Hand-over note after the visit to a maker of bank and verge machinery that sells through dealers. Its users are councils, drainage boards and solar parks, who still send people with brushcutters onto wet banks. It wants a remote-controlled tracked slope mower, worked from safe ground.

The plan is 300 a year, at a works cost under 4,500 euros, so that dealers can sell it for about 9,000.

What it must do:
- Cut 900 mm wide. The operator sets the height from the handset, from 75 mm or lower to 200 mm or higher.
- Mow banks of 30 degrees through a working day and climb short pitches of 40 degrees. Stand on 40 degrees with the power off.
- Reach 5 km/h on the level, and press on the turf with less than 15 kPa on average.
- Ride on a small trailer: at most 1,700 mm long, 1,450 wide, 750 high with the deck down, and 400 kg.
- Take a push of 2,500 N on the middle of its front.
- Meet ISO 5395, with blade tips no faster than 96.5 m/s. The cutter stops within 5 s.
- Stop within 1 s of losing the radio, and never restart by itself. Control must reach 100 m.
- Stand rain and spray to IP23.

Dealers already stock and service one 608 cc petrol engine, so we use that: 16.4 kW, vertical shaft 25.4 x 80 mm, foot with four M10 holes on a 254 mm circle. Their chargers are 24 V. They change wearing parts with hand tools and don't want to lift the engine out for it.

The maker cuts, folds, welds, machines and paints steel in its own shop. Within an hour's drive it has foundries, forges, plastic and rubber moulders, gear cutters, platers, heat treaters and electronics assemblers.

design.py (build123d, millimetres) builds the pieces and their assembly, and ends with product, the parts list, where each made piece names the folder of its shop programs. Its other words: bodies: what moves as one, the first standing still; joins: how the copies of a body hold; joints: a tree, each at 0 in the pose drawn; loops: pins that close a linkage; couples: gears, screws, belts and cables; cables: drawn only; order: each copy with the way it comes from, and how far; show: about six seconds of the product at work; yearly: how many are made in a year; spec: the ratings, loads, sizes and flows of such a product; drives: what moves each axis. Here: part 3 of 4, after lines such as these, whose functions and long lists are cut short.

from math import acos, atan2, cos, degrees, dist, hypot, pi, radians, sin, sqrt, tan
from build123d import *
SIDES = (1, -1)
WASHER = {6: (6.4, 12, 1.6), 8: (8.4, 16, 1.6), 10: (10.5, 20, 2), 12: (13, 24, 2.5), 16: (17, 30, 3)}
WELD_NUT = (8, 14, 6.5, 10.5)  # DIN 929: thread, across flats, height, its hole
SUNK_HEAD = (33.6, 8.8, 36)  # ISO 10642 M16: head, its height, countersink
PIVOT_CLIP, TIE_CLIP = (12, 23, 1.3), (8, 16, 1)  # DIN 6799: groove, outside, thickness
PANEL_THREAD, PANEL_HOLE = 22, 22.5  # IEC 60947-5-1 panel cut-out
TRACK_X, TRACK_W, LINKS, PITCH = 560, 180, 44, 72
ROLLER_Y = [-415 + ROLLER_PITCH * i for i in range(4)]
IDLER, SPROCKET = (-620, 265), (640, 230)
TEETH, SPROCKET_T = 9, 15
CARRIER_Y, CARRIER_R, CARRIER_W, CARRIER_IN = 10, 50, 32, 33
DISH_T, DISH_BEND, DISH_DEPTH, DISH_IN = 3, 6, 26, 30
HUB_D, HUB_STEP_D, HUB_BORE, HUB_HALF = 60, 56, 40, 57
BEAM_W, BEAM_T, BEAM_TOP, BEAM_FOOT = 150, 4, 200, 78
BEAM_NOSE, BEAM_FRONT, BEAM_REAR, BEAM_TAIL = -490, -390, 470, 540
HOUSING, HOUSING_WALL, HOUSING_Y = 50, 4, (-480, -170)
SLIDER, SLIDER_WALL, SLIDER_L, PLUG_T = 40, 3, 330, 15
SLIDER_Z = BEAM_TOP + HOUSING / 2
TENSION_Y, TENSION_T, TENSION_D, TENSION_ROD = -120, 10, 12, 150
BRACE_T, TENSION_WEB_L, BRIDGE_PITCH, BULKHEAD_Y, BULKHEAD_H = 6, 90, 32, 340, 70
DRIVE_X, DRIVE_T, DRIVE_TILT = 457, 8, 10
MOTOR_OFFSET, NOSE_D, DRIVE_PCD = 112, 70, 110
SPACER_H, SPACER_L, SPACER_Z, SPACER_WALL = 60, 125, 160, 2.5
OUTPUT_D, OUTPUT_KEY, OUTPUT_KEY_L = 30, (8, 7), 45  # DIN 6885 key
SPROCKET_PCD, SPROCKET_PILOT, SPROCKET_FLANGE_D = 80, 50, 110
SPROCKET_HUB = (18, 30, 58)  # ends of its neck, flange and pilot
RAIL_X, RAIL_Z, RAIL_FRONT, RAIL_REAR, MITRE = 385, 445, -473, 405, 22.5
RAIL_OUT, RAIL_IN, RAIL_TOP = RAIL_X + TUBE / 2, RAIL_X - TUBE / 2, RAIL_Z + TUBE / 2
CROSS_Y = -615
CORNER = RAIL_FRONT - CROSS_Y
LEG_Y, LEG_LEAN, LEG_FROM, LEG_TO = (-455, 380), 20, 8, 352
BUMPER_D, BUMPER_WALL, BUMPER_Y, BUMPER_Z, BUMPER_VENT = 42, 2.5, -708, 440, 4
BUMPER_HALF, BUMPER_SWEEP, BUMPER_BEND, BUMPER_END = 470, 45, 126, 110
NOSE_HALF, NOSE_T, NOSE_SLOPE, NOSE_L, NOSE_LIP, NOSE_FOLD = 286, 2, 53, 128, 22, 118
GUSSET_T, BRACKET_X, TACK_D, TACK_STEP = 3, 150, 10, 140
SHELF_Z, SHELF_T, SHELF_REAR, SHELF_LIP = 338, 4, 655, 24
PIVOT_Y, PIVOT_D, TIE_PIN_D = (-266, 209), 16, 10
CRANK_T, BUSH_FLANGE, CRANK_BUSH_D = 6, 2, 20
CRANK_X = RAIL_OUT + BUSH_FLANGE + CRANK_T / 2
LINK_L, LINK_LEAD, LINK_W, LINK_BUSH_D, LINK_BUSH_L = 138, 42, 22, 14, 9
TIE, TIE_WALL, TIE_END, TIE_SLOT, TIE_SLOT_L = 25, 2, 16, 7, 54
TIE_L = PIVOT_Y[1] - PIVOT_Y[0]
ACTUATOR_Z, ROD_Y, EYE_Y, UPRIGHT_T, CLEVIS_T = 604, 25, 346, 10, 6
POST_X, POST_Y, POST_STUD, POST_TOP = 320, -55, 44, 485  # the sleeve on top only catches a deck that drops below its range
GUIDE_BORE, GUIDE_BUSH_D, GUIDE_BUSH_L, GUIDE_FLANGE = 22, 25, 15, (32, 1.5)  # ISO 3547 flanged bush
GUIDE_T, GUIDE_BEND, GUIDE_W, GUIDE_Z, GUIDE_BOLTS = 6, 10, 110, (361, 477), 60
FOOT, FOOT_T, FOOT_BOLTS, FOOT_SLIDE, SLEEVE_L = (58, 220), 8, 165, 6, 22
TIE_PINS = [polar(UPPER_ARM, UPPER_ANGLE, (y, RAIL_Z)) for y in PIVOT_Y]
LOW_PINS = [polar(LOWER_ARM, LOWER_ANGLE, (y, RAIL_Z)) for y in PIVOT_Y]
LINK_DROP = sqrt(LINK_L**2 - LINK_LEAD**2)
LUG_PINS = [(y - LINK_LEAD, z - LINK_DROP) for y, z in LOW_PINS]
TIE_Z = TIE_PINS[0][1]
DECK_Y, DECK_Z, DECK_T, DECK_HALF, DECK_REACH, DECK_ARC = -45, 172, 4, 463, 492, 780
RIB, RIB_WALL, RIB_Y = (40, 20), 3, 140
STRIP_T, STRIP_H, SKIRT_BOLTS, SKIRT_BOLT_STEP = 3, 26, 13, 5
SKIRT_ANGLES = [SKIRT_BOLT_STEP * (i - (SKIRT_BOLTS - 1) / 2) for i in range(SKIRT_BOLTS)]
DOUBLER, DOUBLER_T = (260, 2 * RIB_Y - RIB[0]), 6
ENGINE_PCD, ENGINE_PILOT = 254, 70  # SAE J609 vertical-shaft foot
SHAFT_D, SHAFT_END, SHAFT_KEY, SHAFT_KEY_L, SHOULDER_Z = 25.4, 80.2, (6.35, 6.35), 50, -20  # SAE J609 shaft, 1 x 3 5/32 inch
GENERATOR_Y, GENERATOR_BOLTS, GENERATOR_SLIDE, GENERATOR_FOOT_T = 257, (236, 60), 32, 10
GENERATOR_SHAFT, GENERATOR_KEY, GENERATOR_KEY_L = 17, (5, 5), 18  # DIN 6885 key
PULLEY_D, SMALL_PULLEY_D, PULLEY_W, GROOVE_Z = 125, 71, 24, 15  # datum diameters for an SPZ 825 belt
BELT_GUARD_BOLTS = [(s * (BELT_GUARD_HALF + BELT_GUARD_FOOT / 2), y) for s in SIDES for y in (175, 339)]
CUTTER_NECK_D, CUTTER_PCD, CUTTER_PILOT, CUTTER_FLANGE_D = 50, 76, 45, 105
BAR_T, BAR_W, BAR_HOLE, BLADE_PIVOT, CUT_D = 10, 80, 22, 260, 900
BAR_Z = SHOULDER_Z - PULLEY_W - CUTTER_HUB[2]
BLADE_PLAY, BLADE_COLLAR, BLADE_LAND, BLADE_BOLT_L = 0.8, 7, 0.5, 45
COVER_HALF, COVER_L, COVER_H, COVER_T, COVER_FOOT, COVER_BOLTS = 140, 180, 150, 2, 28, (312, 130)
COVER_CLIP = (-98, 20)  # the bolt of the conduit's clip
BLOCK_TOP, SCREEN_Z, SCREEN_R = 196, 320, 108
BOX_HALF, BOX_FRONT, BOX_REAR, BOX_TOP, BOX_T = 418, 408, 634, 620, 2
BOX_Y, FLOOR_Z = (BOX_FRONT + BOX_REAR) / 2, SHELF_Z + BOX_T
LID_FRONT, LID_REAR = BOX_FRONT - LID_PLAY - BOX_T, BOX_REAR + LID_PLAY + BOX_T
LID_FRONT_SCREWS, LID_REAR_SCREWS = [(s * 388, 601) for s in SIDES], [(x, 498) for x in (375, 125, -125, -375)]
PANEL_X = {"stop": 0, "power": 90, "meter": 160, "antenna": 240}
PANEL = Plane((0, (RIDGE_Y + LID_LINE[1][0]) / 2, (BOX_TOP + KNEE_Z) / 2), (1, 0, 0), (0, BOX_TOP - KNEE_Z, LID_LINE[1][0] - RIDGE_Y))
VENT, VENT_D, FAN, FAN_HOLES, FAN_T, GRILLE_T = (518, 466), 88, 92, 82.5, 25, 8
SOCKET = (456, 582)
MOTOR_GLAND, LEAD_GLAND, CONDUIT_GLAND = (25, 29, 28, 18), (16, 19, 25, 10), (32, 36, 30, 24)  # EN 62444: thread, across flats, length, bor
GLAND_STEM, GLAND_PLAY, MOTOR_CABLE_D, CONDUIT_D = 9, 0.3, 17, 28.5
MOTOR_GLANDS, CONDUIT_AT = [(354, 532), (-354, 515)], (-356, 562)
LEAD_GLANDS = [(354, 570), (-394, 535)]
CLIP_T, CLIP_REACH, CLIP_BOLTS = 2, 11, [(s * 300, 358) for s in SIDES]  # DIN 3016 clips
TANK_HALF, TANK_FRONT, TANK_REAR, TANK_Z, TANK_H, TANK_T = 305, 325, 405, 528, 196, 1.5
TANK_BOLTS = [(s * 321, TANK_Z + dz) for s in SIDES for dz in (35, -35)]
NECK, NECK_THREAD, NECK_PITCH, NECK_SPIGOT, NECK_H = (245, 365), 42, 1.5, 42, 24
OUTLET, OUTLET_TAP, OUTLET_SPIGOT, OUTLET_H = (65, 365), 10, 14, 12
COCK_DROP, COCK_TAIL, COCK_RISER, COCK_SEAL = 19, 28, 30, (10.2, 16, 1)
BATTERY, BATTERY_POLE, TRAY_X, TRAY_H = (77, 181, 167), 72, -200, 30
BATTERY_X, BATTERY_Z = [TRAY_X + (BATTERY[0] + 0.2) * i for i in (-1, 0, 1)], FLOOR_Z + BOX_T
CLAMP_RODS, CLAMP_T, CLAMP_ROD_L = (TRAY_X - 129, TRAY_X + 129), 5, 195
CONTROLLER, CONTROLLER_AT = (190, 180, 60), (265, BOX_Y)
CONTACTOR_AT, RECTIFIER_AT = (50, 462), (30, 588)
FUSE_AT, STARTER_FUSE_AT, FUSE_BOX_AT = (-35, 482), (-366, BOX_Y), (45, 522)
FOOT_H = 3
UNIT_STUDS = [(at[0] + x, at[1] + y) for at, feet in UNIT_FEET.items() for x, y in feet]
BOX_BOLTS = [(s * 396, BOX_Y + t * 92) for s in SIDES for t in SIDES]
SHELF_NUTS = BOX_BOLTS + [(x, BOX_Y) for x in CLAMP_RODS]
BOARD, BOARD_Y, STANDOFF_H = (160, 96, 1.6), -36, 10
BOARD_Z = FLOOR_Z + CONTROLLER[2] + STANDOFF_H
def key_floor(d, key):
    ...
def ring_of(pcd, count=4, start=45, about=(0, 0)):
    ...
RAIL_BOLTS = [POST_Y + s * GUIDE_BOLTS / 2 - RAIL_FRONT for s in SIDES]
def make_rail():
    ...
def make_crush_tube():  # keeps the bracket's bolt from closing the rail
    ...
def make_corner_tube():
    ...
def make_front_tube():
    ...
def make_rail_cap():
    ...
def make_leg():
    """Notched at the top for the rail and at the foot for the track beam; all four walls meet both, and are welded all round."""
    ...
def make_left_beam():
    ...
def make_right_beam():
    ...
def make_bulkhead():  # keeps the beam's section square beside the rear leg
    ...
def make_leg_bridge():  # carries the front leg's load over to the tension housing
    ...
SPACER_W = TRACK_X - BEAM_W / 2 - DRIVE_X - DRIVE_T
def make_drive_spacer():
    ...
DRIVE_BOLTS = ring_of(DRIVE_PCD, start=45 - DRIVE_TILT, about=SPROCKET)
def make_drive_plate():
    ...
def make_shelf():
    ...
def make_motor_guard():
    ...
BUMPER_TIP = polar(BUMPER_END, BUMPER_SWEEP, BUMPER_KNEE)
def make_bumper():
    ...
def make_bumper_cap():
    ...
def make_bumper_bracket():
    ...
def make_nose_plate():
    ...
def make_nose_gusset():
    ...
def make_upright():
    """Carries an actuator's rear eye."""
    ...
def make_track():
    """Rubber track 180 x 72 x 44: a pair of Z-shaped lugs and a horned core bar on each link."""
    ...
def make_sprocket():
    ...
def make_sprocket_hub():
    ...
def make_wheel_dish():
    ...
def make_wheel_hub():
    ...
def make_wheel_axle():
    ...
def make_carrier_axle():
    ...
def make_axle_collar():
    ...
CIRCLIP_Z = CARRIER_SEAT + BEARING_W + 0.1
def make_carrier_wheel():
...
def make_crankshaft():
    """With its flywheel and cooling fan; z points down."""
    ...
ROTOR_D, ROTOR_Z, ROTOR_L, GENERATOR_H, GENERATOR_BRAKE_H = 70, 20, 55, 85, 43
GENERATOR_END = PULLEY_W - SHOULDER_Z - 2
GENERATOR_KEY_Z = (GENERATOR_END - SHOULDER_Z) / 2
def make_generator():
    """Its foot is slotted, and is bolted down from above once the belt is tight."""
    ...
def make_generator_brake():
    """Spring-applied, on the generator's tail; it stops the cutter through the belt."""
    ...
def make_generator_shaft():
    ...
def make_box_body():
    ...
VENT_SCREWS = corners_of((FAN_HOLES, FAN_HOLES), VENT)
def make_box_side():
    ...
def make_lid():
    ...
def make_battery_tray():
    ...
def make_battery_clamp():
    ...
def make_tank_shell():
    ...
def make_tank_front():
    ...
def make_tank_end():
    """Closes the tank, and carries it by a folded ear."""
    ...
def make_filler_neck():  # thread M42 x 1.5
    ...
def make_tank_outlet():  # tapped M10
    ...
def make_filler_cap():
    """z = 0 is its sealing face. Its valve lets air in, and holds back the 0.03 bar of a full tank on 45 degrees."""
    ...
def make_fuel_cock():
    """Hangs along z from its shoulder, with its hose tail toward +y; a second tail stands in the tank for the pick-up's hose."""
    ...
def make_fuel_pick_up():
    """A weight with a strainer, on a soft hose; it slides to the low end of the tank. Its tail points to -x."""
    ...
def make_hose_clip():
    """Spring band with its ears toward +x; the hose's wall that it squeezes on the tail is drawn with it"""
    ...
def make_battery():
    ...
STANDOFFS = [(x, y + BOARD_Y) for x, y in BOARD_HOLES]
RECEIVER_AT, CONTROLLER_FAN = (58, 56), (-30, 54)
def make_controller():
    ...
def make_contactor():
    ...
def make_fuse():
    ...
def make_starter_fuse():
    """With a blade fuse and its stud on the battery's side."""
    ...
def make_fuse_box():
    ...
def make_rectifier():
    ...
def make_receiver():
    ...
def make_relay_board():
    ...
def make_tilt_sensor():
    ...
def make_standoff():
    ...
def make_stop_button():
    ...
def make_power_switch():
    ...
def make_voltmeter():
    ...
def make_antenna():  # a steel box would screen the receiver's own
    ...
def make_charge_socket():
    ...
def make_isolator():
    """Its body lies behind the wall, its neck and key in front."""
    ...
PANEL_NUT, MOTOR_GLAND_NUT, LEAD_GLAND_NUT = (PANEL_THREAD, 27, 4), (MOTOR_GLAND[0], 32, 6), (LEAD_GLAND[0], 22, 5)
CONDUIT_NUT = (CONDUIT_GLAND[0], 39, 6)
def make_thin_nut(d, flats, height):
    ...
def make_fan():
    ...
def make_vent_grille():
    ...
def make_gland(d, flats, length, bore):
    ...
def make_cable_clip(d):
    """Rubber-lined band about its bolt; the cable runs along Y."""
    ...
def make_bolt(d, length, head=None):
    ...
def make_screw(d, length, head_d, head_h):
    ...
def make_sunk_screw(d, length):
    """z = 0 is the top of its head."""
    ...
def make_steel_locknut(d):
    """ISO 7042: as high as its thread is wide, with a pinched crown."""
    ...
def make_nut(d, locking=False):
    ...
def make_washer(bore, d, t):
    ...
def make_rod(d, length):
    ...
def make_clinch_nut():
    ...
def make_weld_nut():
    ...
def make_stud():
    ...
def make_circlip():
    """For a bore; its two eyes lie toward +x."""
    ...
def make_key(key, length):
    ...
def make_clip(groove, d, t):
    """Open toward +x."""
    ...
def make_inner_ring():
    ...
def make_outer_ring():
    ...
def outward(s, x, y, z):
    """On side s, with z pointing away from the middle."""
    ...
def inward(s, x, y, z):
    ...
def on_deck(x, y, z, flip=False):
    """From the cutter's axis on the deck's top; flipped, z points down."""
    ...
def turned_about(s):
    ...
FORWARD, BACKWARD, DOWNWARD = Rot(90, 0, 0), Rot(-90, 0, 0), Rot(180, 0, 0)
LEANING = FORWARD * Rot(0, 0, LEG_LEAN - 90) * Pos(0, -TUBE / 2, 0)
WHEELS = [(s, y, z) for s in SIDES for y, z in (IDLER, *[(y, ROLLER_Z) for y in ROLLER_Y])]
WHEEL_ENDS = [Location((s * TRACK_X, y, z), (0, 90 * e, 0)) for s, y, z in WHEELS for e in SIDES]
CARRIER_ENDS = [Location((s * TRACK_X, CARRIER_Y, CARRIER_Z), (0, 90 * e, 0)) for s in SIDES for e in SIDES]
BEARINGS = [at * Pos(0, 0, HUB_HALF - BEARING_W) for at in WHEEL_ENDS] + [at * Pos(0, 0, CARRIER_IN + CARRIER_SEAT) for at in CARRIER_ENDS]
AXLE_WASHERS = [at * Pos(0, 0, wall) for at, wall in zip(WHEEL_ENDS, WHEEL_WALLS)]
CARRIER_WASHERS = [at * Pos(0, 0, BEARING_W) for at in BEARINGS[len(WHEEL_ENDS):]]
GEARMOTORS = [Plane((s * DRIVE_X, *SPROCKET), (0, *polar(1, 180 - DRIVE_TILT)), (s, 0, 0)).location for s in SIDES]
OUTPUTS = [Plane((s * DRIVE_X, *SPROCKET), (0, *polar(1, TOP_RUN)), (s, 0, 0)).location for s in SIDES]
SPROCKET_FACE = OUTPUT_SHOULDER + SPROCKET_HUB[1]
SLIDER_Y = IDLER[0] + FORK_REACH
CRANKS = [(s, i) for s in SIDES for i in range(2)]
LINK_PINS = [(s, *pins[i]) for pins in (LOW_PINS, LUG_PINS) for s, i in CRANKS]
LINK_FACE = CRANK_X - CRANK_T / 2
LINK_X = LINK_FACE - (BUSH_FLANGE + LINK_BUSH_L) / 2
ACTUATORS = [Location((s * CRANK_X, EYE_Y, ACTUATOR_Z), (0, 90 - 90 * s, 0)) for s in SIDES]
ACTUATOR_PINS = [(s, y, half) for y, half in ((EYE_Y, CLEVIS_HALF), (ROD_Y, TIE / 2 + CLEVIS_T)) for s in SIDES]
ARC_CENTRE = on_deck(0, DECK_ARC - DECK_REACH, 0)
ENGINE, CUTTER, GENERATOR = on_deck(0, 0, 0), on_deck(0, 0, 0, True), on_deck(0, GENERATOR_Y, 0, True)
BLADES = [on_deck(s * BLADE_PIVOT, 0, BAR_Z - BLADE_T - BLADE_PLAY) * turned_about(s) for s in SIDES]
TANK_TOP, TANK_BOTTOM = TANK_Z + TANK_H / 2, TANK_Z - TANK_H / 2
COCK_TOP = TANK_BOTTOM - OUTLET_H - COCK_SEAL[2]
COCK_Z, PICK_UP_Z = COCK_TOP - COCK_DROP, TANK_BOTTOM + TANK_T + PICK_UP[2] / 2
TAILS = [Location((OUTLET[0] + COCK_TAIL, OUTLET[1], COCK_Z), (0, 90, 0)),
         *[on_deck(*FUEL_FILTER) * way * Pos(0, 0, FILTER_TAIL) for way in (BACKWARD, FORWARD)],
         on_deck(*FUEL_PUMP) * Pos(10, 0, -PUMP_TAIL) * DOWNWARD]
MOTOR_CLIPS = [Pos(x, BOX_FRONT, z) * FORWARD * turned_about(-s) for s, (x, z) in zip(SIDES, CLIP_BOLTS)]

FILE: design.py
CONDUIT_CLIP = on_deck(COVER_CLIP[0], GENERATOR_Y + COVER_CLIP[1], COVER_H) * Rot(0, 0, 45)
END_WASHER, THICK_WASHER, CENTRE_WASHER, SMALL_WASHER = (13, 44, 4), (13, 30, 6), (11.5, 42, 5), (6.6, 22, 2)

if __name__ == "__main__":
    rail, corner_tube, rail_cap, leg, upright = make_rail(), make_corner_tube(), make_rail_cap(), make_leg(), make_upright()
    crush_tube, drive_spacer, drive_plate = make_crush_tube(), make_drive_spacer(), make_drive_plate()
    gusset, bumper_bracket, bumper_cap = make_nose_gusset(), make_bumper_bracket(), make_bumper_cap()
    housing, slider, plug, tension_lug, fork = make_tension_housing(), make_slider(), make_slider_plug(), make_tension_lug(), make_idler_fork()
    tension_web, bridge, bulkhead = make_tension_web(), make_leg_bridge(), make_bulkhead()
    track, sprocket, sprocket_hub = make_track(), make_sprocket(), make_sprocket_hub()
    dish, hub, axle, collar = make_wheel_dish(), make_wheel_hub(), make_wheel_axle(), make_axle_collar()
    carrier_post, carrier_axle, carrier_wheel = make_carrier_post(), make_carrier_axle(), make_carrier_wheel()
    gearbox, brake, output_shaft, output_key = make_gearbox(), make_motor_brake(), make_output_shaft(), make_key(OUTPUT_KEY, OUTPUT_KEY_L)
    crank, link, tie_bar, clevis_lug, deck_lug = make_crank(), make_link(), make_tie_bar(), make_clevis_lug(), make_deck_lug()
    crank_bush, link_bush, guide_bush, pivot_pin, tie_pin = make_crank_bush(), make_link_bush(), make_guide_bush(), make_pivot_pin(), make_tie_pin()
    bracket, post, post_foot, stop_sleeve = make_guide_bracket(), make_guide_post(), make_post_foot(), make_stop_sleeve()
    actuator, actuator_tube, actuator_rod = make_actuator(), make_actuator_tube(), make_actuator_rod()
    side_rim, rib, box_side, tank_end = make_side_rim(), make_deck_rib(), make_box_side(), make_tank_end()
    blade, blade_bush, blade_bolt, blade_nut = make_blade(), make_blade_bush(), make_sunk_screw(16, BLADE_BOLT_L), make_steel_locknut(16)
    battery, standoff, grille = make_battery(), make_standoff(), make_vent_grille()
    cable_clip, hose_clip = make_cable_clip(MOTOR_CABLE_D), make_hose_clip()
    motor_gland, lead_gland = make_gland(*MOTOR_GLAND), make_gland(*LEAD_GLAND)
    motor_gland_nut, lead_gland_nut, panel_nut = make_thin_nut(*MOTOR_GLAND_NUT), make_thin_nut(*LEAD_GLAND_NUT), make_thin_nut(*PANEL_NUT)
    clinch_nut, weld_nut, unit_stud = make_clinch_nut(), make_weld_nut(), make_stud()
    inner_ring, outer_ring, circlip = make_inner_ring(), make_outer_ring(), make_circlip()
    pivot_clip, tie_clip = make_clip(*PIVOT_CLIP), make_clip(*TIE_CLIP)
    bolt = {size: make_bolt(*size) for size in ((6, 12), (6, 20), (8, 25), (10, 25), (10, 30), (10, 45), (10, 50), (10, 70), (12, 25))}
    locknut, plain_nut = {d: make_nut(d, True) for d in (4, 6, 10, 16)}, make_nut(TENSION_D)
    washer, end_washer, thick_washer = {d: make_washer(*sizes) for d, sizes in WASHER.items()}, make_washer(*END_WASHER), make_washer(*THICK_WASHER)
    lid_screw, board_screw = make_screw(6, 12, 10.5, 3.3), make_screw(3, 6, 5.6, 2.4)
    fan_screw, grille_screw = make_screw(4, 40, 7.6, 2.2), make_screw(4, 16, 7.6, 2.2)
    tension_rod, battery_rod = make_rod(TENSION_D, TENSION_ROD), make_rod(6, CLAMP_ROD_L)

    # Bolts and rods that go into tapped holes are set with thread lock. Pins and bronze bushes are greased; the posts run dry in PTFE.
    assembly = Compound(children=[
        # welded frame
        Location((CORNER - RAIL_X, CROSS_Y, RAIL_Z), (0, 0, -90)) * make_front_tube(),  # Front tube-1
        *[Pos(s * (RAIL_X - CORNER), CROSS_Y, RAIL_Z) * Rot(0, 0, -45 * s) * Rot(0, 90 - 90 * s, 0) * corner_tube for s in SIDES],  # Corner tube
        *[Location((s * RAIL_X, RAIL_FRONT, RAIL_Z), (0, 90 - 90 * s, 0)) * rail for s in SIDES],  # Rail
        *[Pos(s * RAIL_X, RAIL_REAR, RAIL_Z) * rail_cap for s in SIDES],  # Rail cap
        *[outward(s, RAIL_IN, RAIL_FRONT + y, RAIL_Z) * crush_tube for s in SIDES for y in RAIL_BOLTS],  # Crush tube
        *[Pos(s * (RAIL_OUT + UPRIGHT_T / 2), 0, 0) * upright for s in SIDES],  # Upright
        *[Pos(s * RAIL_OUT, y, RAIL_TOP) * turned_about(s) * LEANING * leg for s in SIDES for y in LEG_Y],  # Leg
        Pos(TRACK_X, 0, 0) * make_left_beam(),  # Left beam-1
        Pos(-TRACK_X, 0, 0) * make_right_beam(),  # Right beam-1
        *[Pos(s * (DRIVE_X + DRIVE_T + SPACER_W / 2), BEAM_TAIL - 2, SPACER_Z) * drive_spacer for s in SIDES],  # Drive spacer
        *[Pos(s * (DRIVE_X + DRIVE_T / 2), 0, 0) * drive_plate for s in SIDES],  # Drive plate
        Pos(0, 0, 0) * make_shelf(),  # Shelf-1
        *[Pos(*p, SHELF_Z - SHELF_T) * DOWNWARD * clinch_nut for p in SHELF_NUTS],  # Shelf nut
        Pos(0, 0, 0) * make_motor_guard(),  # Motor guard-1
        *[Pos(s * BRACKET_X, 0, 0) * bumper_bracket for s in SIDES],  # Bumper bracket
        Pos(0, BUMPER_Y, BUMPER_Z) * make_bumper(),  # Bumper-1
        *[Pos(s * BUMPER_TIP[0], BUMPER_Y + BUMPER_TIP[1], BUMPER_Z) * Rot(0, 0, -s * BUMPER_SWEEP) * BACKWARD * bumper_cap for s in SIDES],  # Bumper cap
        *[Pos(s * (NOSE_HALF - GUSSET_T / 2), 0, 0) * gusset for s in SIDES],  # Nose gusset
        Pos(0, 0, 0) * make_nose_plate(),  # Nose plate-1
        *[Pos(s * TRACK_X, HOUSING_Y[0], SLIDER_Z) * housing for s in SIDES],  # Tension housing
        *[Pos(s * TRACK_X, TENSION_Y, BEAM_TOP) * tension_lug for s in SIDES],  # Tension lug
        *[Pos(s * (TRACK_X - (HOUSING + BRACE_T) / 2), TENSION_Y + (TENSION_T - TENSION_WEB_L) / 2, BEAM_TOP) * tension_web for s in SIDES],  # Tension web
        *[Pos(0, LEG_Y[0] + e * BRIDGE_PITCH / 2, 0) * turned_about(s) * bridge for s in SIDES for e in SIDES],  # Leg bridge
        *[Pos(s * TRACK_X, BULKHEAD_Y, 0) * bulkhead for s in SIDES],  # Bulkhead
        *[Pos(s * TRACK_X, CARRIER_Y, BEAM_TOP) * carrier_post for s in SIDES],  # Carrier post
        *[at * carrier_axle for at in CARRIER_ENDS[::2]],  # Carrier axle
        # wheels and tensioners
        *[Pos(s * TRACK_X, *IDLER) * fork for s in SIDES],  # Idler fork
        *[Pos(s * TRACK_X, SLIDER_Y, SLIDER_Z) * slider for s in SIDES],  # Slider
        *[Pos(s * TRACK_X, SLIDER_Y + SLIDER_L, SLIDER_Z) * FORWARD * plug for s in SIDES],  # Slider plug
        *[Pos(s * TRACK_X, SLIDER_Y + SLIDER_L - PLUG_T - 2 + TENSION_ROD, SLIDER_Z) * BACKWARD * tension_rod for s in SIDES],  # Tension rod
        *[Pos(s * TRACK_X, TENSION_Y + e * TENSION_T / 2, SLIDER_Z) * Rot(-90 * e, 0, 0) * plain_nut for e in (-1, 1) for s in SIDES],  # Tension nut
        *[Pos(s * TRACK_X, SLIDER_Y + SLIDER_L, SLIDER_Z) * BACKWARD * plain_nut for s in SIDES],  # Jam nut
        *[at * hub for at in WHEEL_ENDS[::2]],  # Wheel hub
        *[at * Pos(0, 0, DISH_IN) * dish for at in WHEEL_ENDS],  # Wheel dish
        *[at * axle for at in WHEEL_ENDS[::2]],  # Wheel axle
        *[at * Pos(0, 0, HUB_HALF) * collar for at in WHEEL_ENDS],  # Axle collar
        *[at * Pos(0, 0, CARRIER_IN) * carrier_wheel for at in CARRIER_ENDS],  # Carrier wheel
        *[at * inner_ring for at in BEARINGS],  # Bearing inner ring
        *[at * outer_ring for at in BEARINGS],  # Bearing outer ring
        *[at * Pos(0, 0, CARRIER_IN + CIRCLIP_Z) * circlip for at in CARRIER_ENDS],  # Circlip
        *[at * washer[12] for at in AXLE_WASHERS],  # Axle washer
        *[at * Pos(0, 0, WASHER[12][2]) * bolt[12, 25] for at in AXLE_WASHERS],  # Axle bolt
        *[at * thick_washer for at in CARRIER_WASHERS],  # Carrier washer
        *[at * Pos(0, 0, THICK_WASHER[2]) * bolt[12, 25] for at in CARRIER_WASHERS],  # Carrier bolt
        # track drives
        *[at * gearbox for at in GEARMOTORS],  # Gearmotor
        *[at * Pos(MOTOR_OFFSET, 0, -GEARBOX_T - MOTOR_L) * brake for at in GEARMOTORS],  # Motor brake
        *[at * output_shaft for at in OUTPUTS],  # Output shaft
        *[outward(s, DRIVE_X + DRIVE_T, *p) * bolt[10, 25] for s in SIDES for p in DRIVE_BOLTS],  # Gearmotor bolt
        *[at * Pos(key_floor(OUTPUT_D, OUTPUT_KEY), 0, OUTPUT_KEY_Z) * output_key for at in OUTPUTS],  # Output key
        *[at * Pos(0, 0, OUTPUT_SHOULDER) * sprocket_hub for at in OUTPUTS],  # Sprocket hub
        *[at * Pos(0, 0, SPROCKET_FACE) * sprocket for at in OUTPUTS],  # Sprocket
        *[at * Pos(*p, SPROCKET_FACE + SPROCKET_T) * bolt[10, 30] for at in OUTPUTS for p in ring_of(SPROCKET_PCD)],  # Sprocket bolt
        *[at * Pos(0, 0, OUTPUT_SHOULDER + SPROCKET_HUB[2]) * end_washer for at in OUTPUTS],  # Hub washer
        *[at * Pos(0, 0, OUTPUT_SHOULDER + SPROCKET_HUB[2] + END_WASHER[2]) * bolt[12, 25] for at in OUTPUTS],  # Hub bolt
        *[Pos(s * TRACK_X, 0, 0) * track for s in SIDES],  # Track
        # deck
        ENGINE * make_deck_top(),  # Deck top-1
        on_deck(0, 0, -DECK_T) * make_doubler(),  # Doubler-1
        *[on_deck(0, s * RIB_Y, -DECK_T - RIB[1] / 2) * rib for s in SIDES],  # Deck rib
        *[on_deck(s * DECK_HALF, 0, -DECK_T) * turned_about(s) * side_rim for s in SIDES],  # Side rim
        ARC_CENTRE * make_front_rim(),  # Front rim-1
        on_deck(0, DECK_REACH - DECK_ARC, 0) * turned_about(-1) * make_rear_rim(),  # Rear rim-1
        *[Pos(s * CRANK_X, *LUG_PINS[i]) * deck_lug for s, i in CRANKS],  # Deck lug
        ARC_CENTRE * make_skirt(),  # Skirt-1
        ARC_CENTRE * make_skirt_strip(),  # Skirt strip-1
        *[ARC_CENTRE * radial(a, STRIP[0] + STRIP_T, SKIRT_BOLT_Z) * bolt[6, 20] for a in SKIRT_ANGLES],  # Skirt bolt
        *[ARC_CENTRE * radial(a, RIM[0] - 0.02, SKIRT_BOLT_Z) * DOWNWARD * locknut[6] for a in SKIRT_ANGLES],  # Skirt nut
        *[Pos(s * POST_X, POST_Y, DECK_Z) * post_foot for s in SIDES],  # Post foot
        *[Pos(s * POST_X, POST_Y, DECK_Z) * post for s in SIDES],  # Guide post
        *[on_deck(*p, FOOT_T) * washer[10] for p in FOOT_HOLES],  # Foot washer
        *[on_deck(*p, FOOT_T + WASHER[10][2]) * bolt[10, 30] for p in FOOT_HOLES],  # Foot bolt
        *[on_deck(*p, -DECK_T, True) * locknut[10] for p in FOOT_HOLES],  # Foot nut
        # engine
        ENGINE * make_engine_block(),  # Engine-1
        CUTTER * make_crankshaft(),  # Crankshaft-1
        ENGINE * make_shroud(),  # Engine shroud-1
        on_deck(0, 0, SCREEN_Z) * make_fan_screen(),  # Fan screen-1
        on_deck(HEAD_X, HEAD_Y, HEAD_Z) * make_valve_cover(),  # Valve cover-1
        ENGINE * make_air_cleaner(),  # Air cleaner-1
        ENGINE * make_muffler(),  # Muffler-1
        ENGINE * make_muffler_cage(),  # Muffler cage-1
        on_deck(*OIL_FILTER) * Rot(0, -90, 0) * make_oil_filter(),  # Oil filter-1
        on_deck(*DIPSTICK) * make_dipstick_tube(),  # Dipstick tube-1
        on_deck(*DIPSTICK) * DIPSTICK_KNEE * Pos(0, 0, DIPSTICK_NECK) * make_oil_cap(),  # Oil cap-1
        ENGINE * make_cylinder_baffle(),  # Cylinder baffle-1
        on_deck(*PLUG_AT) * make_plug_cap(),  # Plug cap-1
        on_deck(*FUEL_PUMP) * Rot(0, 90, 0) * make_fuel_pump(),  # Fuel pump-1
        on_deck(*FUEL_FILTER) * FORWARD * make_fuel_filter(),  # Fuel filter-1
        *[on_deck(*p, -DECK_T - DOUBLER_T, True) * bolt[10, 30] for p in ring_of(ENGINE_PCD)],  # Engine bolt
        # generator and belt
        on_deck(0, GENERATOR_Y, 0) * make_generator(),  # Generator-1
        on_deck(0, GENERATOR_Y, GENERATOR_H) * make_generator_brake(),  # Generator brake-1
        GENERATOR * make_generator_shaft(),  # Generator shaft-1
        *[on_deck(*p, -DECK_T, True) * weld_nut for p in GENERATOR_HOLES],  # Generator nut
        *[on_deck(*p, GENERATOR_FOOT_T) * washer[8] for p in GENERATOR_HOLES],  # Generator washer
        *[on_deck(*p, GENERATOR_FOOT_T + WASHER[8][2]) * bolt[8, 25] for p in GENERATOR_HOLES],  # Generator bolt
        GENERATOR * Pos(key_floor(GENERATOR_SHAFT, GENERATOR_KEY), 0, GENERATOR_KEY_Z) * make_key(GENERATOR_KEY, GENERATOR_KEY_L),  # Generator key-1
        GENERATOR * Pos(0, 0, -SHOULDER_Z) * make_generator_pulley(),  # Generator pulley-1
        GENERATOR * Pos(0, 0, PULLEY_W - SHOULDER_Z) * make_washer(*SMALL_WASHER),  # Pulley washer-1
        GENERATOR * Pos(0, 0, PULLEY_W - SHOULDER_Z + SMALL_WASHER[2]) * bolt[6, 20],  # Pulley bolt-1
        on_deck(0, 0, SHOULDER_Z - GROOVE_Z) * make_belt(),  # Belt-1
        on_deck(0, 0, -DECK_T) * make_belt_guard(),  # Belt guard-1
        *[on_deck(*p, 0) * clinch_nut for p in BELT_GUARD_BOLTS],  # Guard nut
        *[on_deck(*p, -DECK_T - COVER_T, True) * bolt[6, 12] for p in BELT_GUARD_BOLTS],  # Guard bolt
        on_deck(0, GENERATOR_Y, 0) * make_generator_cover(),  # Generator cover-1
        *[on_deck(*p, COVER_T) * bolt[6, 12] for p in COVER_HOLES],  # Cover bolt
        *[on_deck(*p, -DECK_T, True) * clinch_nut for p in COVER_HOLES],  # Cover nut
        CONDUIT_CLIP * make_cable_clip(CONDUIT_D),  # Conduit clip-1
        # cutter
        CUTTER * Pos(key_floor(SHAFT_D, SHAFT_KEY), 0, SHAFT_KEY_Z) * make_key(SHAFT_KEY, SHAFT_KEY_L),  # Cutter key-1
        CUTTER * Pos(0, 0, -SHOULDER_Z) * make_engine_pulley(),  # Engine pulley-1
        CUTTER * Pos(0, 0, PULLEY_W - SHOULDER_Z) * make_cutter_hub(),  # Cutter hub-1
        on_deck(0, 0, BAR_Z) * make_carrier_bar(),  # Carrier bar-1
        *[on_deck(*p, BAR_Z, True) * bolt[10, 25] for p in ring_of(CUTTER_PCD)],  # Bar bolt
        on_deck(0, 0, BAR_Z, True) * make_washer(*CENTRE_WASHER),  # Centre washer-1
        on_deck(0, 0, BAR_Z - CENTRE_WASHER[2], True) * make_bolt(CENTRE_BOLT_D, CENTRE_BOLT_L, (15.9, 7)),  # Centre bolt-1
        *[at * blade for at in BLADES],  # Blade
        *[at * Pos(0, 0, -BLADE_COLLAR) * blade_bush for at in BLADES],  # Blade bush
        *[at * Pos(0, 0, (SUNK_HEAD[2] - SUNK_HEAD[0]) / 2 - BLADE_COLLAR) * DOWNWARD * blade_bolt for at in BLADES],  # Blade bolt
        *[on_deck(s * BLADE_PIVOT, 0, BAR_Z + BAR_T) * washer[16] for s in SIDES],  # Blade washer
        *[on_deck(s * BLADE_PIVOT, 0, BAR_Z + BAR_T + WASHER[16][2]) * blade_nut for s in SIDES],  # Blade nut
        # guides
        *[Pos(s * POST_X, POST_Y, 0) * turned_about(s) * bracket for s in SIDES],  # Guide bracket
        *[Pos(s * POST_X, POST_Y, z + GUIDE_FLANGE[1]) * DOWNWARD * guide_bush for s in SIDES for z in (GUIDE_Z[0] + GUIDE_T, GUIDE_Z[1])],  # Guide bush
        *[outward(s, RAIL_OUT, RAIL_FRONT + y, RAIL_Z) * bolt[10, 70] for s in SIDES for y in RAIL_BOLTS],  # Bracket bolt
        *[inward(s, RAIL_IN - GUIDE_T, RAIL_FRONT + y, RAIL_Z) * locknut[10] for s in SIDES for y in RAIL_BOLTS],  # Bracket nut
        *[Pos(s * POST_X, POST_Y, POST_TOP) * stop_sleeve for s in SIDES],  # Stop sleeve
        *[Pos(s * POST_X, POST_Y, POST_TOP + SLEEVE_L) * washer[16] for s in SIDES],  # Post washer
        *[Pos(s * POST_X, POST_Y, POST_TOP + SLEEVE_L + WASHER[16][2]) * locknut[16] for s in SIDES],  # Post nut
        # lift linkage
        *[Pos(s * CRANK_X, PIVOT_Y[i], RAIL_Z) * crank for s, i in CRANKS],  # Crank
        *[outward(s, RAIL_OUT, PIVOT_Y[i], RAIL_Z) * crank_bush for s, i in CRANKS],  # Crank bush
        *[outward(s, PIVOT_HEAD_X, PIVOT_Y[i], RAIL_Z) * pivot_pin for s, i in CRANKS],  # Pivot pin
        *[inward(s, RAIL_IN, PIVOT_Y[i], RAIL_Z) * washer[16] for s, i in CRANKS],  # Pivot washer
        *[outward(s, PIVOT_HEAD_X - PIVOT_GRIP - PIVOT_CLIP[2] - 0.02, PIVOT_Y[i], RAIL_Z) * turned_about(s) * pivot_clip for s, i in CRANKS],  # Pivot clip
        *[Pos(s * LINK_X, *LOW_PINS[i]) * Rot(-degrees(atan2(LINK_LEAD, LINK_DROP)), 0, 0) * link for s, i in CRANKS],  # Link
        *[inward(s, LINK_FACE, y, z) * link_bush for s, y, z in LINK_PINS],  # Link bush
        *[outward(s, LINK_FACE + CRANK_T, y, z) * bolt[10, 30] for s, y, z in LINK_PINS],  # Link bolt
        *[inward(s, LINK_FACE - LINK_BUSH_L, y, z) * washer[10] for s, y, z in LINK_PINS],  # Link washer
        *[inward(s, LINK_FACE - LINK_BUSH_L - WASHER[10][2], y, z) * locknut[10] for s, y, z in LINK_PINS],  # Link nut

        *[Location((s * CRANK_X, TIE_PINS[0][0] + TIE_L / 2, TIE_Z), (0, 0, 90)) * tie_bar for s in SIDES],  # Tie bar
        *[Pos(s * CRANK_X + e * (TIE + CLEVIS_T) / 2, ROD_Y, ACTUATOR_Z) * clevis_lug for s in SIDES for e in SIDES],  # Clevis lug
        *[outward(s, CRANK_X + TIE / 2, *TIE_PINS[i]) * tie_pin for s, i in CRANKS],  # Tie pin
        *[inward(s, CRANK_X - TIE / 2, *TIE_PINS[i]) * washer[10] for s, i in CRANKS],  # Tie washer
        *[outward(s, CRANK_X + TIE / 2 - TIE_GRIP - TIE_CLIP[2] - 0.02, *TIE_PINS[i]) * turned_about(s) * tie_clip for s, i in CRANKS],  # Tie clip
        # actuators; the locknuts on their bolts are only run up, so that the eyes swing
        *[at * actuator for at in ACTUATORS],  # Actuator
        *[at * actuator_tube for at in ACTUATORS],  # Actuator tube
        *[at * actuator_rod for at in ACTUATORS],  # Actuator rod
        *[outward(s, CRANK_X + half, y, ACTUATOR_Z) * bolt[10, 45] for s, y, half in ACTUATOR_PINS[:2]],  # Actuator bolt
        *[outward(s, CRANK_X + half, y, ACTUATOR_Z) * bolt[10, 50] for s, y, half in ACTUATOR_PINS[2:]],  # Rod bolt
        *[inward(s, CRANK_X - half, y, ACTUATOR_Z) * locknut[10] for s, y, half in ACTUATOR_PINS],  # Actuator nut
        # control box
        Pos(0, 0, 0) * make_box_body(),  # Box body-1
        *[Pos(s * (BOX_HALF - BOX_T / 2), 0, 0) * box_side for s in SIDES],  # Box side
        *[Pos(x, BOX_FRONT + BOX_T, z) * BACKWARD * clinch_nut for x, z in TANK_BOLTS + LID_FRONT_SCREWS],  # Clinch nut
        *[Pos(x, BOX_REAR - BOX_T, z) * FORWARD * clinch_nut for x, z in LID_REAR_SCREWS],  # Clinch nut
        *[Pos(*p, FLOOR_Z) * bolt[6, 12] for p in BOX_BOLTS],  # Box bolt
        *[Pos(x, BOX_FRONT, z) * FORWARD * motor_gland for x, z in MOTOR_GLANDS],  # Motor gland
        *[Pos(x, BOX_FRONT + BOX_T, z) * BACKWARD * motor_gland_nut for x, z in MOTOR_GLANDS],  # Motor gland nut
        *[Pos(x, BOX_FRONT, z) * FORWARD * lead_gland for x, z in LEAD_GLANDS],  # Lead gland
        *[Pos(x, BOX_FRONT + BOX_T, z) * BACKWARD * lead_gland_nut for x, z in LEAD_GLANDS],  # Lead gland nut
        Pos(CONDUIT_AT[0], BOX_FRONT, CONDUIT_AT[1]) * FORWARD * make_gland(*CONDUIT_GLAND),  # Conduit gland-1
        Pos(CONDUIT_AT[0], BOX_FRONT + BOX_T, CONDUIT_AT[1]) * BACKWARD * make_thin_nut(*CONDUIT_NUT),  # Conduit nut-1
        *[at * cable_clip for at in MOTOR_CLIPS],  # Cable clip
        *[at * Pos(0, 0, CLIP_T) * bolt[6, 12] for at in (CONDUIT_CLIP, *MOTOR_CLIPS)],  # Clip bolt
        *[at * Pos(0, 0, -BOX_T) * DOWNWARD * clinch_nut for at in (CONDUIT_CLIP, *MOTOR_CLIPS)],  # Clip nut
        *[outward(s, BOX_HALF, *VENT) * grille for s in SIDES],  # Vent grille
        inward(1, BOX_HALF - BOX_T, *VENT) * make_fan(),  # Fan-1
        *[outward(1, BOX_HALF + GRILLE_T, *p) * fan_screw for p in VENT_SCREWS],  # Fan screw
        *[outward(-1, BOX_HALF + GRILLE_T, *p) * grille_screw for p in VENT_SCREWS],  # Grille screw
        *[inward(s, BOX_HALF - BOX_T - FAN_T * (s > 0), *p) * locknut[4] for s in SIDES for p in VENT_SCREWS],  # Vent nut
        outward(1, BOX_HALF, *SOCKET) * make_charge_socket(),  # Charging socket-1
        outward(-1, BOX_HALF - BOX_T, *SOCKET) * make_isolator(),  # Isolator-1
        Pos(0, 0, 0) * make_lid(),  # Lid-1
        PANEL.location * Pos(PANEL_X["stop"], 0, 0) * make_stop_button(),  # Stop button-1
        PANEL.location * Pos(PANEL_X["power"], 0, 0) * make_power_switch(),  # Power switch-1
        PANEL.location * Pos(PANEL_X["meter"], 0, 0) * make_voltmeter(),  # Voltmeter-1
        PANEL.location * Pos(PANEL_X["antenna"], 0, 0) * make_antenna(),  # Antenna-1
        *[PANEL.location * Pos(x, 0, -BOX_T) * DOWNWARD * panel_nut for x in PANEL_X.values()],  # Panel nut
        *[at * panel_nut for at in (inward(1, BOX_HALF - BOX_T, *SOCKET), outward(-1, BOX_HALF, *SOCKET))],  # Panel nut
        *[Pos(x, LID_FRONT, z) * FORWARD * lid_screw for x, z in LID_FRONT_SCREWS],  # Lid screw
        *[Pos(x, LID_REAR, z) * BACKWARD * lid_screw for x, z in LID_REAR_SCREWS],  # Lid screw
        # electrics
        Pos(TRAY_X, BOX_Y, FLOOR_Z) * make_battery_tray(),  # Battery tray-1
        *[Pos(x, BOX_Y, BATTERY_Z) * battery for x in BATTERY_X],  # Battery
        *[Pos(x, BOX_Y, SHELF_Z - SHELF_T - 5 + CLAMP_ROD_L) * battery_rod for x in CLAMP_RODS],  # Battery rod
        Pos(TRAY_X, BOX_Y, BATTERY_Z + BATTERY[2]) * make_battery_clamp(),  # Battery clamp-1
        *[Pos(x, BOX_Y, BATTERY_Z + BATTERY[2] + CLAMP_T) * locknut[6] for x in CLAMP_RODS],  # Battery nut
        Pos(*CONTROLLER_AT, FLOOR_Z) * make_controller(),  # Motor controller-1
        Pos(*CONTACTOR_AT, FLOOR_Z) * make_contactor(),  # Contactor-1
        Pos(*FUSE_AT, FLOOR_Z) * make_fuse(),  # Main fuse-1
        Pos(*STARTER_FUSE_AT, FLOOR_Z) * make_starter_fuse(),  # Starter fuse-1
        Pos(*FUSE_BOX_AT, FLOOR_Z) * make_fuse_box(),  # Fuse box-1
        Pos(*RECTIFIER_AT, FLOOR_Z) * make_rectifier(),  # Rectifier-1
        *[Pos(*p, SHELF_Z) * unit_stud for p in UNIT_STUDS],  # Unit stud
        *[Pos(*p, FLOOR_Z + FOOT_H) * locknut[6] for p in UNIT_STUDS],  # Unit nut
        Pos(*CONTROLLER_AT, FLOOR_Z) * Pos(*RECEIVER_AT, CONTROLLER[2]) * make_receiver(),  # Receiver-1
        *[Pos(*CONTROLLER_AT, BOARD_Z - STANDOFF_H) * Pos(*p) * standoff for p in STANDOFFS],  # Standoff
        Pos(*CONTROLLER_AT, BOARD_Z) * Pos(0, BOARD_Y) * make_relay_board(),  # Relay board-1
        Pos(*CONTROLLER_AT, BOARD_Z + BOARD[2]) * Pos(0, BOARD_Y) * make_tilt_sensor(),  # Tilt sensor-1
        *[Pos(*CONTROLLER_AT, BOARD_Z + BOARD[2]) * Pos(*p) * board_screw for p in STANDOFFS],  # Board screw
        # fuel tank
        Pos(0, 0, TANK_Z) * make_tank_shell(),  # Tank shell-1
        Pos(0, TANK_FRONT, TANK_Z) * FORWARD * make_tank_front(),  # Tank front-1
        *[Location((0, 0, TANK_Z), (0, 90 - 90 * s, 0)) * tank_end for s in SIDES],  # Tank end
        Pos(*NECK, TANK_TOP) * make_filler_neck(),  # Filler neck-1
        Pos(*OUTLET, TANK_BOTTOM) * DOWNWARD * make_tank_outlet(),  # Tank outlet-1
        Pos(*NECK, TANK_TOP + NECK_H) * make_filler_cap(),  # Filler cap-1
        Pos(*OUTLET, COCK_TOP) * make_washer(*COCK_SEAL),  # Cock seal-1
        Pos(*OUTLET, COCK_TOP) * DOWNWARD * Rot(0, 0, -90) * make_fuel_cock(),  # Fuel cock-1
        Pos(NECK[0] + 4, NECK[1], PICK_UP_Z) * make_fuel_pick_up(),  # Fuel pick-up-1
        *[at * Pos(0, 0, -8) * hose_clip for at in TAILS],  # Hose clip
        *[Pos(x, BOX_FRONT - TANK_T, z) * FORWARD * bolt[6, 12] for x, z in TANK_BOLTS],  # Tank bolt
    ])


# ---------------------------------------------------------------- the product
def copy(name, *numbers):
    return [f"{name}-{n}" for n in numbers]


def every(name, count):
    return copy(name, *range(1, count + 1))


def share(name, each, i):
    """The copies that belong to the i-th of several like assemblies."""
    return copy(name, *range(each * i + 1, each * (i + 1) + 1))


def each_of(names, i):
    return [f"{name}-{i + 1}" for name in names]


def joined(how, firsts, seconds):
    """Joins each of the firsts to its equal share of the seconds."""
    return [[firsts[i * len(firsts) // len(seconds)], b, how] for i, b in enumerate(seconds)]


def put(names, way=None, travel=0):
    return {"put": names, "from": list(way), "travel": travel} if way else {"put": names}


def group(name, steps, way, travel):
    return [{"group": name, "steps": steps}, put(["@" + name], way, travel)]


def made(material, finish, *names, **more):
    return {name: {"folder": name.lower().replace(" ", "_"), "material": material, "finish": finish, **more} for name in names}


def bought(what, *names, **more):
    return {name: {"bought": what, **more} for name in names}


def tapped(d, pitch, places, start, end, male=False):
    return [{"male": male, "d": d, "pitch": pitch, "from": [*p, start], "to": [*p, end]} for p in places]


X, Y, Z, UP, DOWN, FRONT, REAR = [1, 0, 0], [0, 1, 0], [0, 0, 1], (0, 0, 1), (0, 0, -1), (0, -1, 0), (0, 1, 0)
HANDS, AXIS = ("left", "right"), [(0, 0)]
S235, S355, DC01, FREE, C45 = "mild steel S235", "structural steel S355", "steel DC01", "free-cutting steel 11SMnPb30", "steel C45"
BLACK, ZINC, YELLOW_ZINC, PLASTIC = "#1c1c1e paint", "zinc steel", "#a8925a zinc steel", "#222224 plastic"
ENGINE_UNIT = "petrol engine 608 cc OHV, vertical shaft 25.4 x 80, 16.4 kW, governed to 2000 rpm, 12 V electric start, charging coil 10 A, fuel-cut valve"
DRIVE_UNIT = "gear motor 24 V 1600 W 4800 rpm, brushed, 45:1 with offset output, spring-applied brake 8 N m"
ACTUATOR_UNIT = "linear actuator 24 V 4 A, 4000 N, stroke 100, self-locking, with a limit switch at each end and a signal contact at the inner one, IP66"
GENERATOR_UNIT = "permanent-magnet generator 28 V 1.5 kW at 3600 rpm, with spring-applied brake 8 N m, 12 V 2 A"
BEARING_UNIT = "sealed ball bearing 6204-2RS C3, 20 x 47 x 14"
PANEL_STEM = tapped(PANEL_THREAD, 1, AXIS, 0, -16, True)

PIECES = {
    **made(S235, BLACK, "Front tube", "Corner tube", "Rail", "Rail cap", "Crush tube", "Upright", "Leg", "Leg bridge", "Left beam", "Right beam",
           "Bulkhead", "Drive spacer", "Drive plate", "Shelf", "Motor guard", "Bumper bracket", "Bumper", "Bumper cap", "Nose gusset",
           "Tension housing", "Tension lug", "Tension web", "Carrier post", "Deck top", "Doubler", "Side rim", "Front rim", "Rear rim",
           "Deck lug", "Skirt strip", "Tie bar", "Clevis lug", "Battery clamp", "Deck rib", "Post foot"),
    **made(S235, BLACK, "Slider plug", threads=tapped(TENSION_D, 1.75, AXIS, 0, PLUG_T)),
    **made(S355, BLACK, "Idler fork", "Slider", "Crank", "Link", "Guide bracket", "Carrier bar", "Carrier axle"),
    **made(DC01, BLACK, "Nose plate", "Generator cover", "Belt guard", "Box body", "Box side", "Battery tray", "Lid", "Tank shell", "Tank front", "Tank end"),
    **made(S235, BLACK, "Filler neck", threads=tapped(NECK_THREAD, NECK_PITCH, AXIS, NECK_H, 13, True)),
    **made(S235, BLACK, "Tank outlet", threads=tapped(OUTLET_TAP, 1.5, AXIS, OUTLET_H, -TANK_T)),
    **made(DC01, YELLOW_ZINC, "Wheel dish"),
    **made(S355, YELLOW_ZINC, "Wheel hub"),
    **made("alloy steel 42CrMo4", "chrome", "Guide post"),
    **made(FREE, ZINC, "Axle collar", "Stop sleeve", "Engine pulley", "Generator pulley"),
    **made(C45, YELLOW_ZINC, "Pivot pin", "Tie pin"),
    **made(C45, ZINC, "Wheel axle", "Sprocket hub", "Cutter hub", "Blade bush"),
    **made(C45, BLACK, "Sprocket"),
    **made("wear steel 450 HB", BLACK, "Blade"),
    **made("phosphor bronze", "bronze", "Crank bush", "Link bush"),
    **made("PA6", "#e6e0b8 plastic", "Carrier wheel"),
    **made("rubber NR", "black rubber", "Skirt"),
    **made("FR4", "green", "Relay board"),
    **bought("rubber track 180 x 72 x 44, steel cores and cords", "Track", finish="black rubber", material="rubber NR", grams=21000),
    **bought("V-belt SPZ 825", "Belt", finish="black rubber", material="rubber CR", grams=55),
    **bought(DRIVE_UNIT, "Gearmotor", finish="aluminium", material="aluminium A380", grams=7700, threads=tapped(10, 1.5, ring_of(DRIVE_PCD), 0, -22)),
    **bought(DRIVE_UNIT, "Motor brake", finish=BLACK, material=S235, grams=2300),
    **bought(DRIVE_UNIT, "Output shaft", finish="steel", material="alloy steel 42CrMo4", grams=1800,
             threads=tapped(12, 1.75, AXIS, OUTPUT_END, OUTPUT_END - 30)),
    **bought(ACTUATOR_UNIT, "Actuator", finish="#28282a paint", material="aluminium A380", grams=1500),
    **bought(ACTUATOR_UNIT, "Actuator tube", finish="aluminium", material="aluminium 6063-T6", grams=400),
    **bought(ACTUATOR_UNIT, "Actuator rod", finish="stainless steel", material="stainless steel 304", grams=400),
    **bought(ENGINE_UNIT, "Engine", finish="aluminium", material="aluminium A380", grams=22700, threads=tapped(10, 1.5, ring_of(ENGINE_PCD), 0, 28)),
    **bought(ENGINE_UNIT, "Crankshaft", finish="blackened steel", material="alloy steel 42CrMo4", grams=10000,
             threads=tapped(CENTRE_BOLT_D, 1.27, AXIS, SHAFT_END, SHAFT_END - 38)),
    **bought(ENGINE_UNIT, "Engine shroud", finish="#2c2c2f plastic", material="PA6-GF30", grams=1300),
    **bought(ENGINE_UNIT, "Fan screen", finish=PLASTIC, material="PA6-GF30", grams=150),
    **bought(ENGINE_UNIT, "Valve cover", finish="aluminium", material="aluminium A380", grams=300),
    **bought(ENGINE_UNIT, "Air cleaner", finish="#2c2c2f plastic", material="PP", grams=700),
    **bought(ENGINE_UNIT, "Muffler", finish=BLACK, material=DC01, grams=2200),
    **bought(ENGINE_UNIT, "Muffler cage", finish=BLACK, material=S235, grams=300),
    **bought(ENGINE_UNIT, "Oil filter", finish=BLACK, material=DC01, grams=250),
    **bought(ENGINE_UNIT, "Cylinder baffle", finish=BLACK, material=DC01, grams=300),
    **bought(ENGINE_UNIT, "Plug cap", finish="black rubber", material="rubber EPDM", grams=15),
    **bought(ENGINE_UNIT, "Dipstick tube", finish=PLASTIC, material="PA6", grams=60),
    **bought(ENGINE_UNIT, "Oil cap", finish="#f0d010 plastic", material="PA6", grams=40),
    **bought(ENGINE_UNIT, "Fuel pump", finish=PLASTIC, material="PA6-GF30", grams=90),
    **bought(ENGINE_UNIT, "Fuel filter", finish="white plastic", material="PA6", grams=20),
    **bought(GENERATOR_UNIT, "Generator", finish="aluminium", material="aluminium A380", grams=3900),
    **bought(GENERATOR_UNIT, "Generator brake", finish=ZINC, material=S235, grams=1500),
    **bought(GENERATOR_UNIT, "Generator shaft", finish="steel", material=C45, grams=1850, threads=tapped(6, 1, AXIS, GENERATOR_END, GENERATOR_END - 22)),
    **bought("sealed lead battery 12 V 20 Ah", "Battery", finish=PLASTIC, material="ABS", grams=5800),
    **bought("dual H-bridge motor controller 24 V 2 x 100 A, 2 x 150 A peak, regeneration limited to 30 V, with brake outputs and fan", "Motor controller",
             finish="#d8d6cc paint", material="aluminium A380", grams=1800, threads=tapped(3, 0.5, STANDOFFS, CONTROLLER[2], CONTROLLER[2] - 9)),
    **bought("DC contactor 300 A, coil 24 V 0.3 A", "Contactor", finish=PLASTIC, material="PBT-GF30 V0", grams=430),
    **bought("fuse 200 A 32 V in its holder", "Main fuse", finish=PLASTIC, material="PBT-GF30 V0", grams=120),
    **bought("battery fuse holder 32 V with fuses of 125 and 10 A", "Starter fuse", finish=PLASTIC, material="PBT-GF30 V0", grams=150),
    **bought("fuse box 32 V with three ways of 60, 15 and 15 A, the first two bridged", "Fuse box", finish=PLASTIC, material="PBT-GF30 V0", grams=130),
    **bought("three-phase rectifier and regulator 28 V 55 A", "Rectifier", finish="aluminium", material="aluminium A380", grams=500),
    **bought("receiver of a 2.4 GHz radio set with handset, 6 channels, fail-safe, 5 V, on adhesive foam", "Receiver", finish=PLASTIC, material="ABS", grams=15),
    **bought("two-axis tilt sensor for circuit boards, 5 V, output 0.5 to 4.5 V", "Tilt sensor", finish=PLASTIC, material="ABS", grams=4),
    **bought("puck antenna 2.4 GHz for a 22 mm hole, with seal and coaxial lead", "Antenna", finish=PLASTIC, material="ABS", grams=35, threads=PANEL_STEM),
    **bought("emergency stop button 22 mm, latching, 24 V 10 A", "Stop button", finish="#c8201a plastic", material="PA6", grams=50, threads=PANEL_STEM),
    **bought("rotary switch 22 mm, off - on - start with spring return from start, 24 V 16 A", "Power switch", finish=PLASTIC, material="PA6", grams=40, threads=PANEL_STEM),
    **bought("panel voltmeter 22 mm, 6 to 60 V", "Voltmeter", finish=PLASTIC, material="PC", grams=20, threads=PANEL_STEM),
    **bought("charging socket 22 mm, 30 V 15 A, with dust cap", "Charging socket", finish=PLASTIC, material="PA6", grams=30, threads=PANEL_STEM),
    **bought("battery isolator switch 48 V 300 A", "Isolator", finish="#e0b818 plastic", material="PA6-GF30", grams=130,
             threads=tapped(PANEL_THREAD, 1, AXIS, 0, 14, True)),
    **bought("panel nut M22 x 1", "Panel nut", finish=PLASTIC, material="PA6", grams=2, threads=tapped(PANEL_THREAD, 1, AXIS, 0, PANEL_NUT[2])),
    **bought("fan 92 x 25, 24 V 3 W", "Fan", finish=PLASTIC, material="PBT-GF30", grams=90),
    **bought("fan grille 92 with filter", "Vent grille", finish=PLASTIC, material="ABS", grams=35),
    **bought("cable gland M25 x 1.5", "Motor gland", finish=PLASTIC, material="PA6", grams=18, threads=tapped(25, 1.5, AXIS, 0, -GLAND_STEM, True)),
    **bought("cable gland M16 x 1.5", "Lead gland", finish=PLASTIC, material="PA6", grams=7, threads=tapped(16, 1.5, AXIS, 0, -GLAND_STEM, True)),
    **bought("lock nut M25 x 1.5", "Motor gland nut", finish=PLASTIC, material="PA6", grams=3, threads=tapped(25, 1.5, AXIS, 0, MOTOR_GLAND_NUT[2])),
    **bought("lock nut M16 x 1.5", "Lead gland nut", finish=PLASTIC, material="PA6", grams=2, threads=tapped(16, 1.5, AXIS, 0, LEAD_GLAND_NUT[2])),
    **bought("conduit gland M32 x 1.5 for corrugated conduit 28.5", "Conduit gland", finish=PLASTIC, material="PA6", grams=25,
             threads=tapped(32, 1.5, AXIS, 0, -GLAND_STEM, True)),
    **bought("lock nut M32 x 1.5", "Conduit nut", finish=PLASTIC, material="PA6", grams=4, threads=tapped(32, 1.5, AXIS, 0, CONDUIT_NUT[2])),
    **bought("rubber-lined clip DIN 3016, 17 x 15", "Cable clip", finish=BLACK, material=DC01, grams=10),
    **bought("rubber-lined clip DIN 3016, 28 x 15", "Conduit clip", finish=BLACK, material=DC01, grams=15),
    **bought("hexagon standoff M3 x 10, male-female", "Standoff", finish="brass", material="brass C360", grams=2,
             threads=tapped(3, 0.5, AXIS, 0, -6, True) + tapped(3, 0.5, AXIS, STANDOFF_H, STANDOFF_H - 7)),
    **bought("fuel cap M42 x 1.5 with NBR seal and a two-way roll-over valve that opens outward at 0.07 bar", "Filler cap",
             finish="#1478b4 plastic", material="HDPE", grams=30,
             threads=tapped(NECK_THREAD, NECK_PITCH, AXIS, -10, 0)),
    **bought("fuel cock M10 with two hose tails 6", "Fuel cock", finish="brass", material="brass CW617N", grams=60, threads=tapped(10, 1.5, AXIS, 0, -10, True)),
    **bought("weighted fuel pick-up with strainer and hose tail 6", "Fuel pick-up", finish="brass", material="brass C360", grams=40),
    **bought("spring band hose clip 10", "Hose clip", finish=ZINC, material="spring steel", grams=1),
    **bought("sealing ring DIN 7603 A 10 x 16 x 1", "Cock seal", finish="copper", material="copper", grams=1),
    **bought(BEARING_UNIT, "Bearing inner ring", finish="steel", material="bearing steel 100Cr6", grams=42),
    **bought(BEARING_UNIT, "Bearing outer ring", finish="steel", material="bearing steel 100Cr6", grams=64),
    **bought("flanged plain bush ISO 3547, PTFE-lined, 22 x 25 x 15", "Guide bush", finish="steel", material=DC01, grams=17),
    **bought("circlip DIN 472 47 x 1.75", "Circlip", finish="blackened steel", material="spring steel", grams=6, flexible=True),
    **bought("parallel key DIN 6885 A 8 x 7 x 45", "Output key", finish="steel", material=C45, grams=19),
    **bought("parallel key DIN 6885 A 5 x 5 x 18", "Generator key", finish="steel", material=C45, grams=3),
    **bought("parallel key 6.35 x 6.35 x 50", "Cutter key", finish="steel", material=C45, grams=15),
    **bought("DIN6799 12", "Pivot clip"),
    **bought("DIN6799 8", "Tie clip"),
    **bought("washer DIN 440 R 13 x 44 x 4", "Hub washer", finish=ZINC, material=S235, grams=44),
    **bought("washer DIN 7349 13 x 30 x 6", "Carrier washer", finish=ZINC, material=S235, grams=27),
    **bought("washer DIN 440 R 6.6 x 22 x 2", "Pulley washer", finish=ZINC, material=S235, grams=5),
    **bought("blade bolt washer 11.5 x 42 x 5", "Centre washer", finish=ZINC, material=C45, grams=50),
    **bought("hexagon bolt 7/16-20 UNF x 1 1/2, grade 8", "Centre bolt", finish=ZINC, material="bolt steel 23MnB4", grams=40,
             threads=tapped(CENTRE_BOLT_D, 1.27, AXIS, 0, -CENTRE_BOLT_L, True)),
    **bought("countersunk socket screw ISO 10642 M16 x 45, class 10.9", "Blade bolt", finish="blackened steel", material="bolt steel 23MnB4", grams=80,
             threads=tapped(16, 2, AXIS, -SUNK_HEAD[1] - 4, -BLADE_BOLT_L, True)),
    **bought("all-metal locknut ISO 7042 M16, class 10", "Blade nut", finish=ZINC, material=C45, grams=34, threads=tapped(16, 2, AXIS, 0, 16)),
    **bought("weld nut DIN 929 M8", "Generator nut", finish=BLACK, material=S235, grams=6, threads=tapped(8, 1.25, AXIS, 0, WELD_NUT[2])),
    **bought("ISO4017 M6x12", "Box bolt", "Guard bolt", "Tank bolt", "Cover bolt", "Clip bolt"),
    **bought("ISO4017 M6x20", "Skirt bolt", "Pulley bolt", finish=YELLOW_ZINC),
    **bought("ISO4017 M8x25", "Generator bolt"),
    **bought("ISO4017 M10x25", "Gearmotor bolt", "Bar bolt"),
    **bought("ISO4017 M10x30", "Sprocket bolt", "Engine bolt", "Foot bolt", "Link bolt", finish=YELLOW_ZINC),
    **bought("ISO4017 M10x45", "Actuator bolt", finish=YELLOW_ZINC),
    **bought("ISO4017 M10x50", "Rod bolt", finish=YELLOW_ZINC),
    **bought("ISO4017 M10x70", "Bracket bolt", finish=YELLOW_ZINC),
    **bought("ISO4017 M12x25", "Axle bolt", "Carrier bolt", "Hub bolt", finish=YELLOW_ZINC),
    **bought("ISO7380 M6x12", "Lid screw"),
    **bought("ISO7380 M4x40", "Fan screw"),
    **bought("ISO7380 M4x16", "Grille screw"),
    **bought("ISO7045 M3x6", "Board screw"),
    **bought("ROD M12x150", "Tension rod"),
    **bought("ROD M6x195", "Battery rod"),
    **bought("ISO4032 M12", "Tension nut", "Jam nut"),
    **bought("ISO10511 M4", "Vent nut"),
    **bought("ISO7040 M6", "Skirt nut", "Battery nut", "Unit nut"),
    **bought("ISO7040 M10", "Foot nut", "Bracket nut", "Link nut", "Actuator nut"),
    **bought("ISO7040 M16", "Post nut"),
    **bought("CLINCH M6", "Clinch nut", "Shelf nut", "Guard nut", "Cover nut", "Clip nut"),
    **bought("STUD M6x16", "Unit stud"),
    **bought("ISO7089 M8", "Generator washer"),
    **bought("ISO7089 M10", "Foot washer", "Link washer", "Tie washer"),
    **bought("ISO7089 M12", "Axle washer"),
    **bought("ISO7089 M16", "Post washer", "Pivot washer", "Blade washer"),
}

ENGINE_PARTS = ["Engine", "Engine shroud", "Fan screen", "Valve cover", "Air cleaner", "Muffler", "Muffler cage",
                "Cylinder baffle", "Plug cap", "Oil filter", "Dipstick tube", "Oil cap", "Fuel pump", "Fuel filter"]
LINK_PIN_PARTS = ["Link bush", "Link bolt", "Link washer", "Link nut"]
WHEEL_NAMES = [f"{hand} {wheel}" for hand in HANDS for wheel in ("idler", *[f"road wheel {i + 1}" for i in range(len(ROLLER_Y))])]
CARRIER_NAMES = ["left outer carrier", "left inner carrier", "right inner carrier", "right outer carrier"]
CRANK_NAMES = [f"{hand} {end}" for hand in HANDS for end in ("front", "rear")]
BEAMS = ["Left beam-1", "Right beam-1"]
PER_TRACK = len(WHEELS) // 2
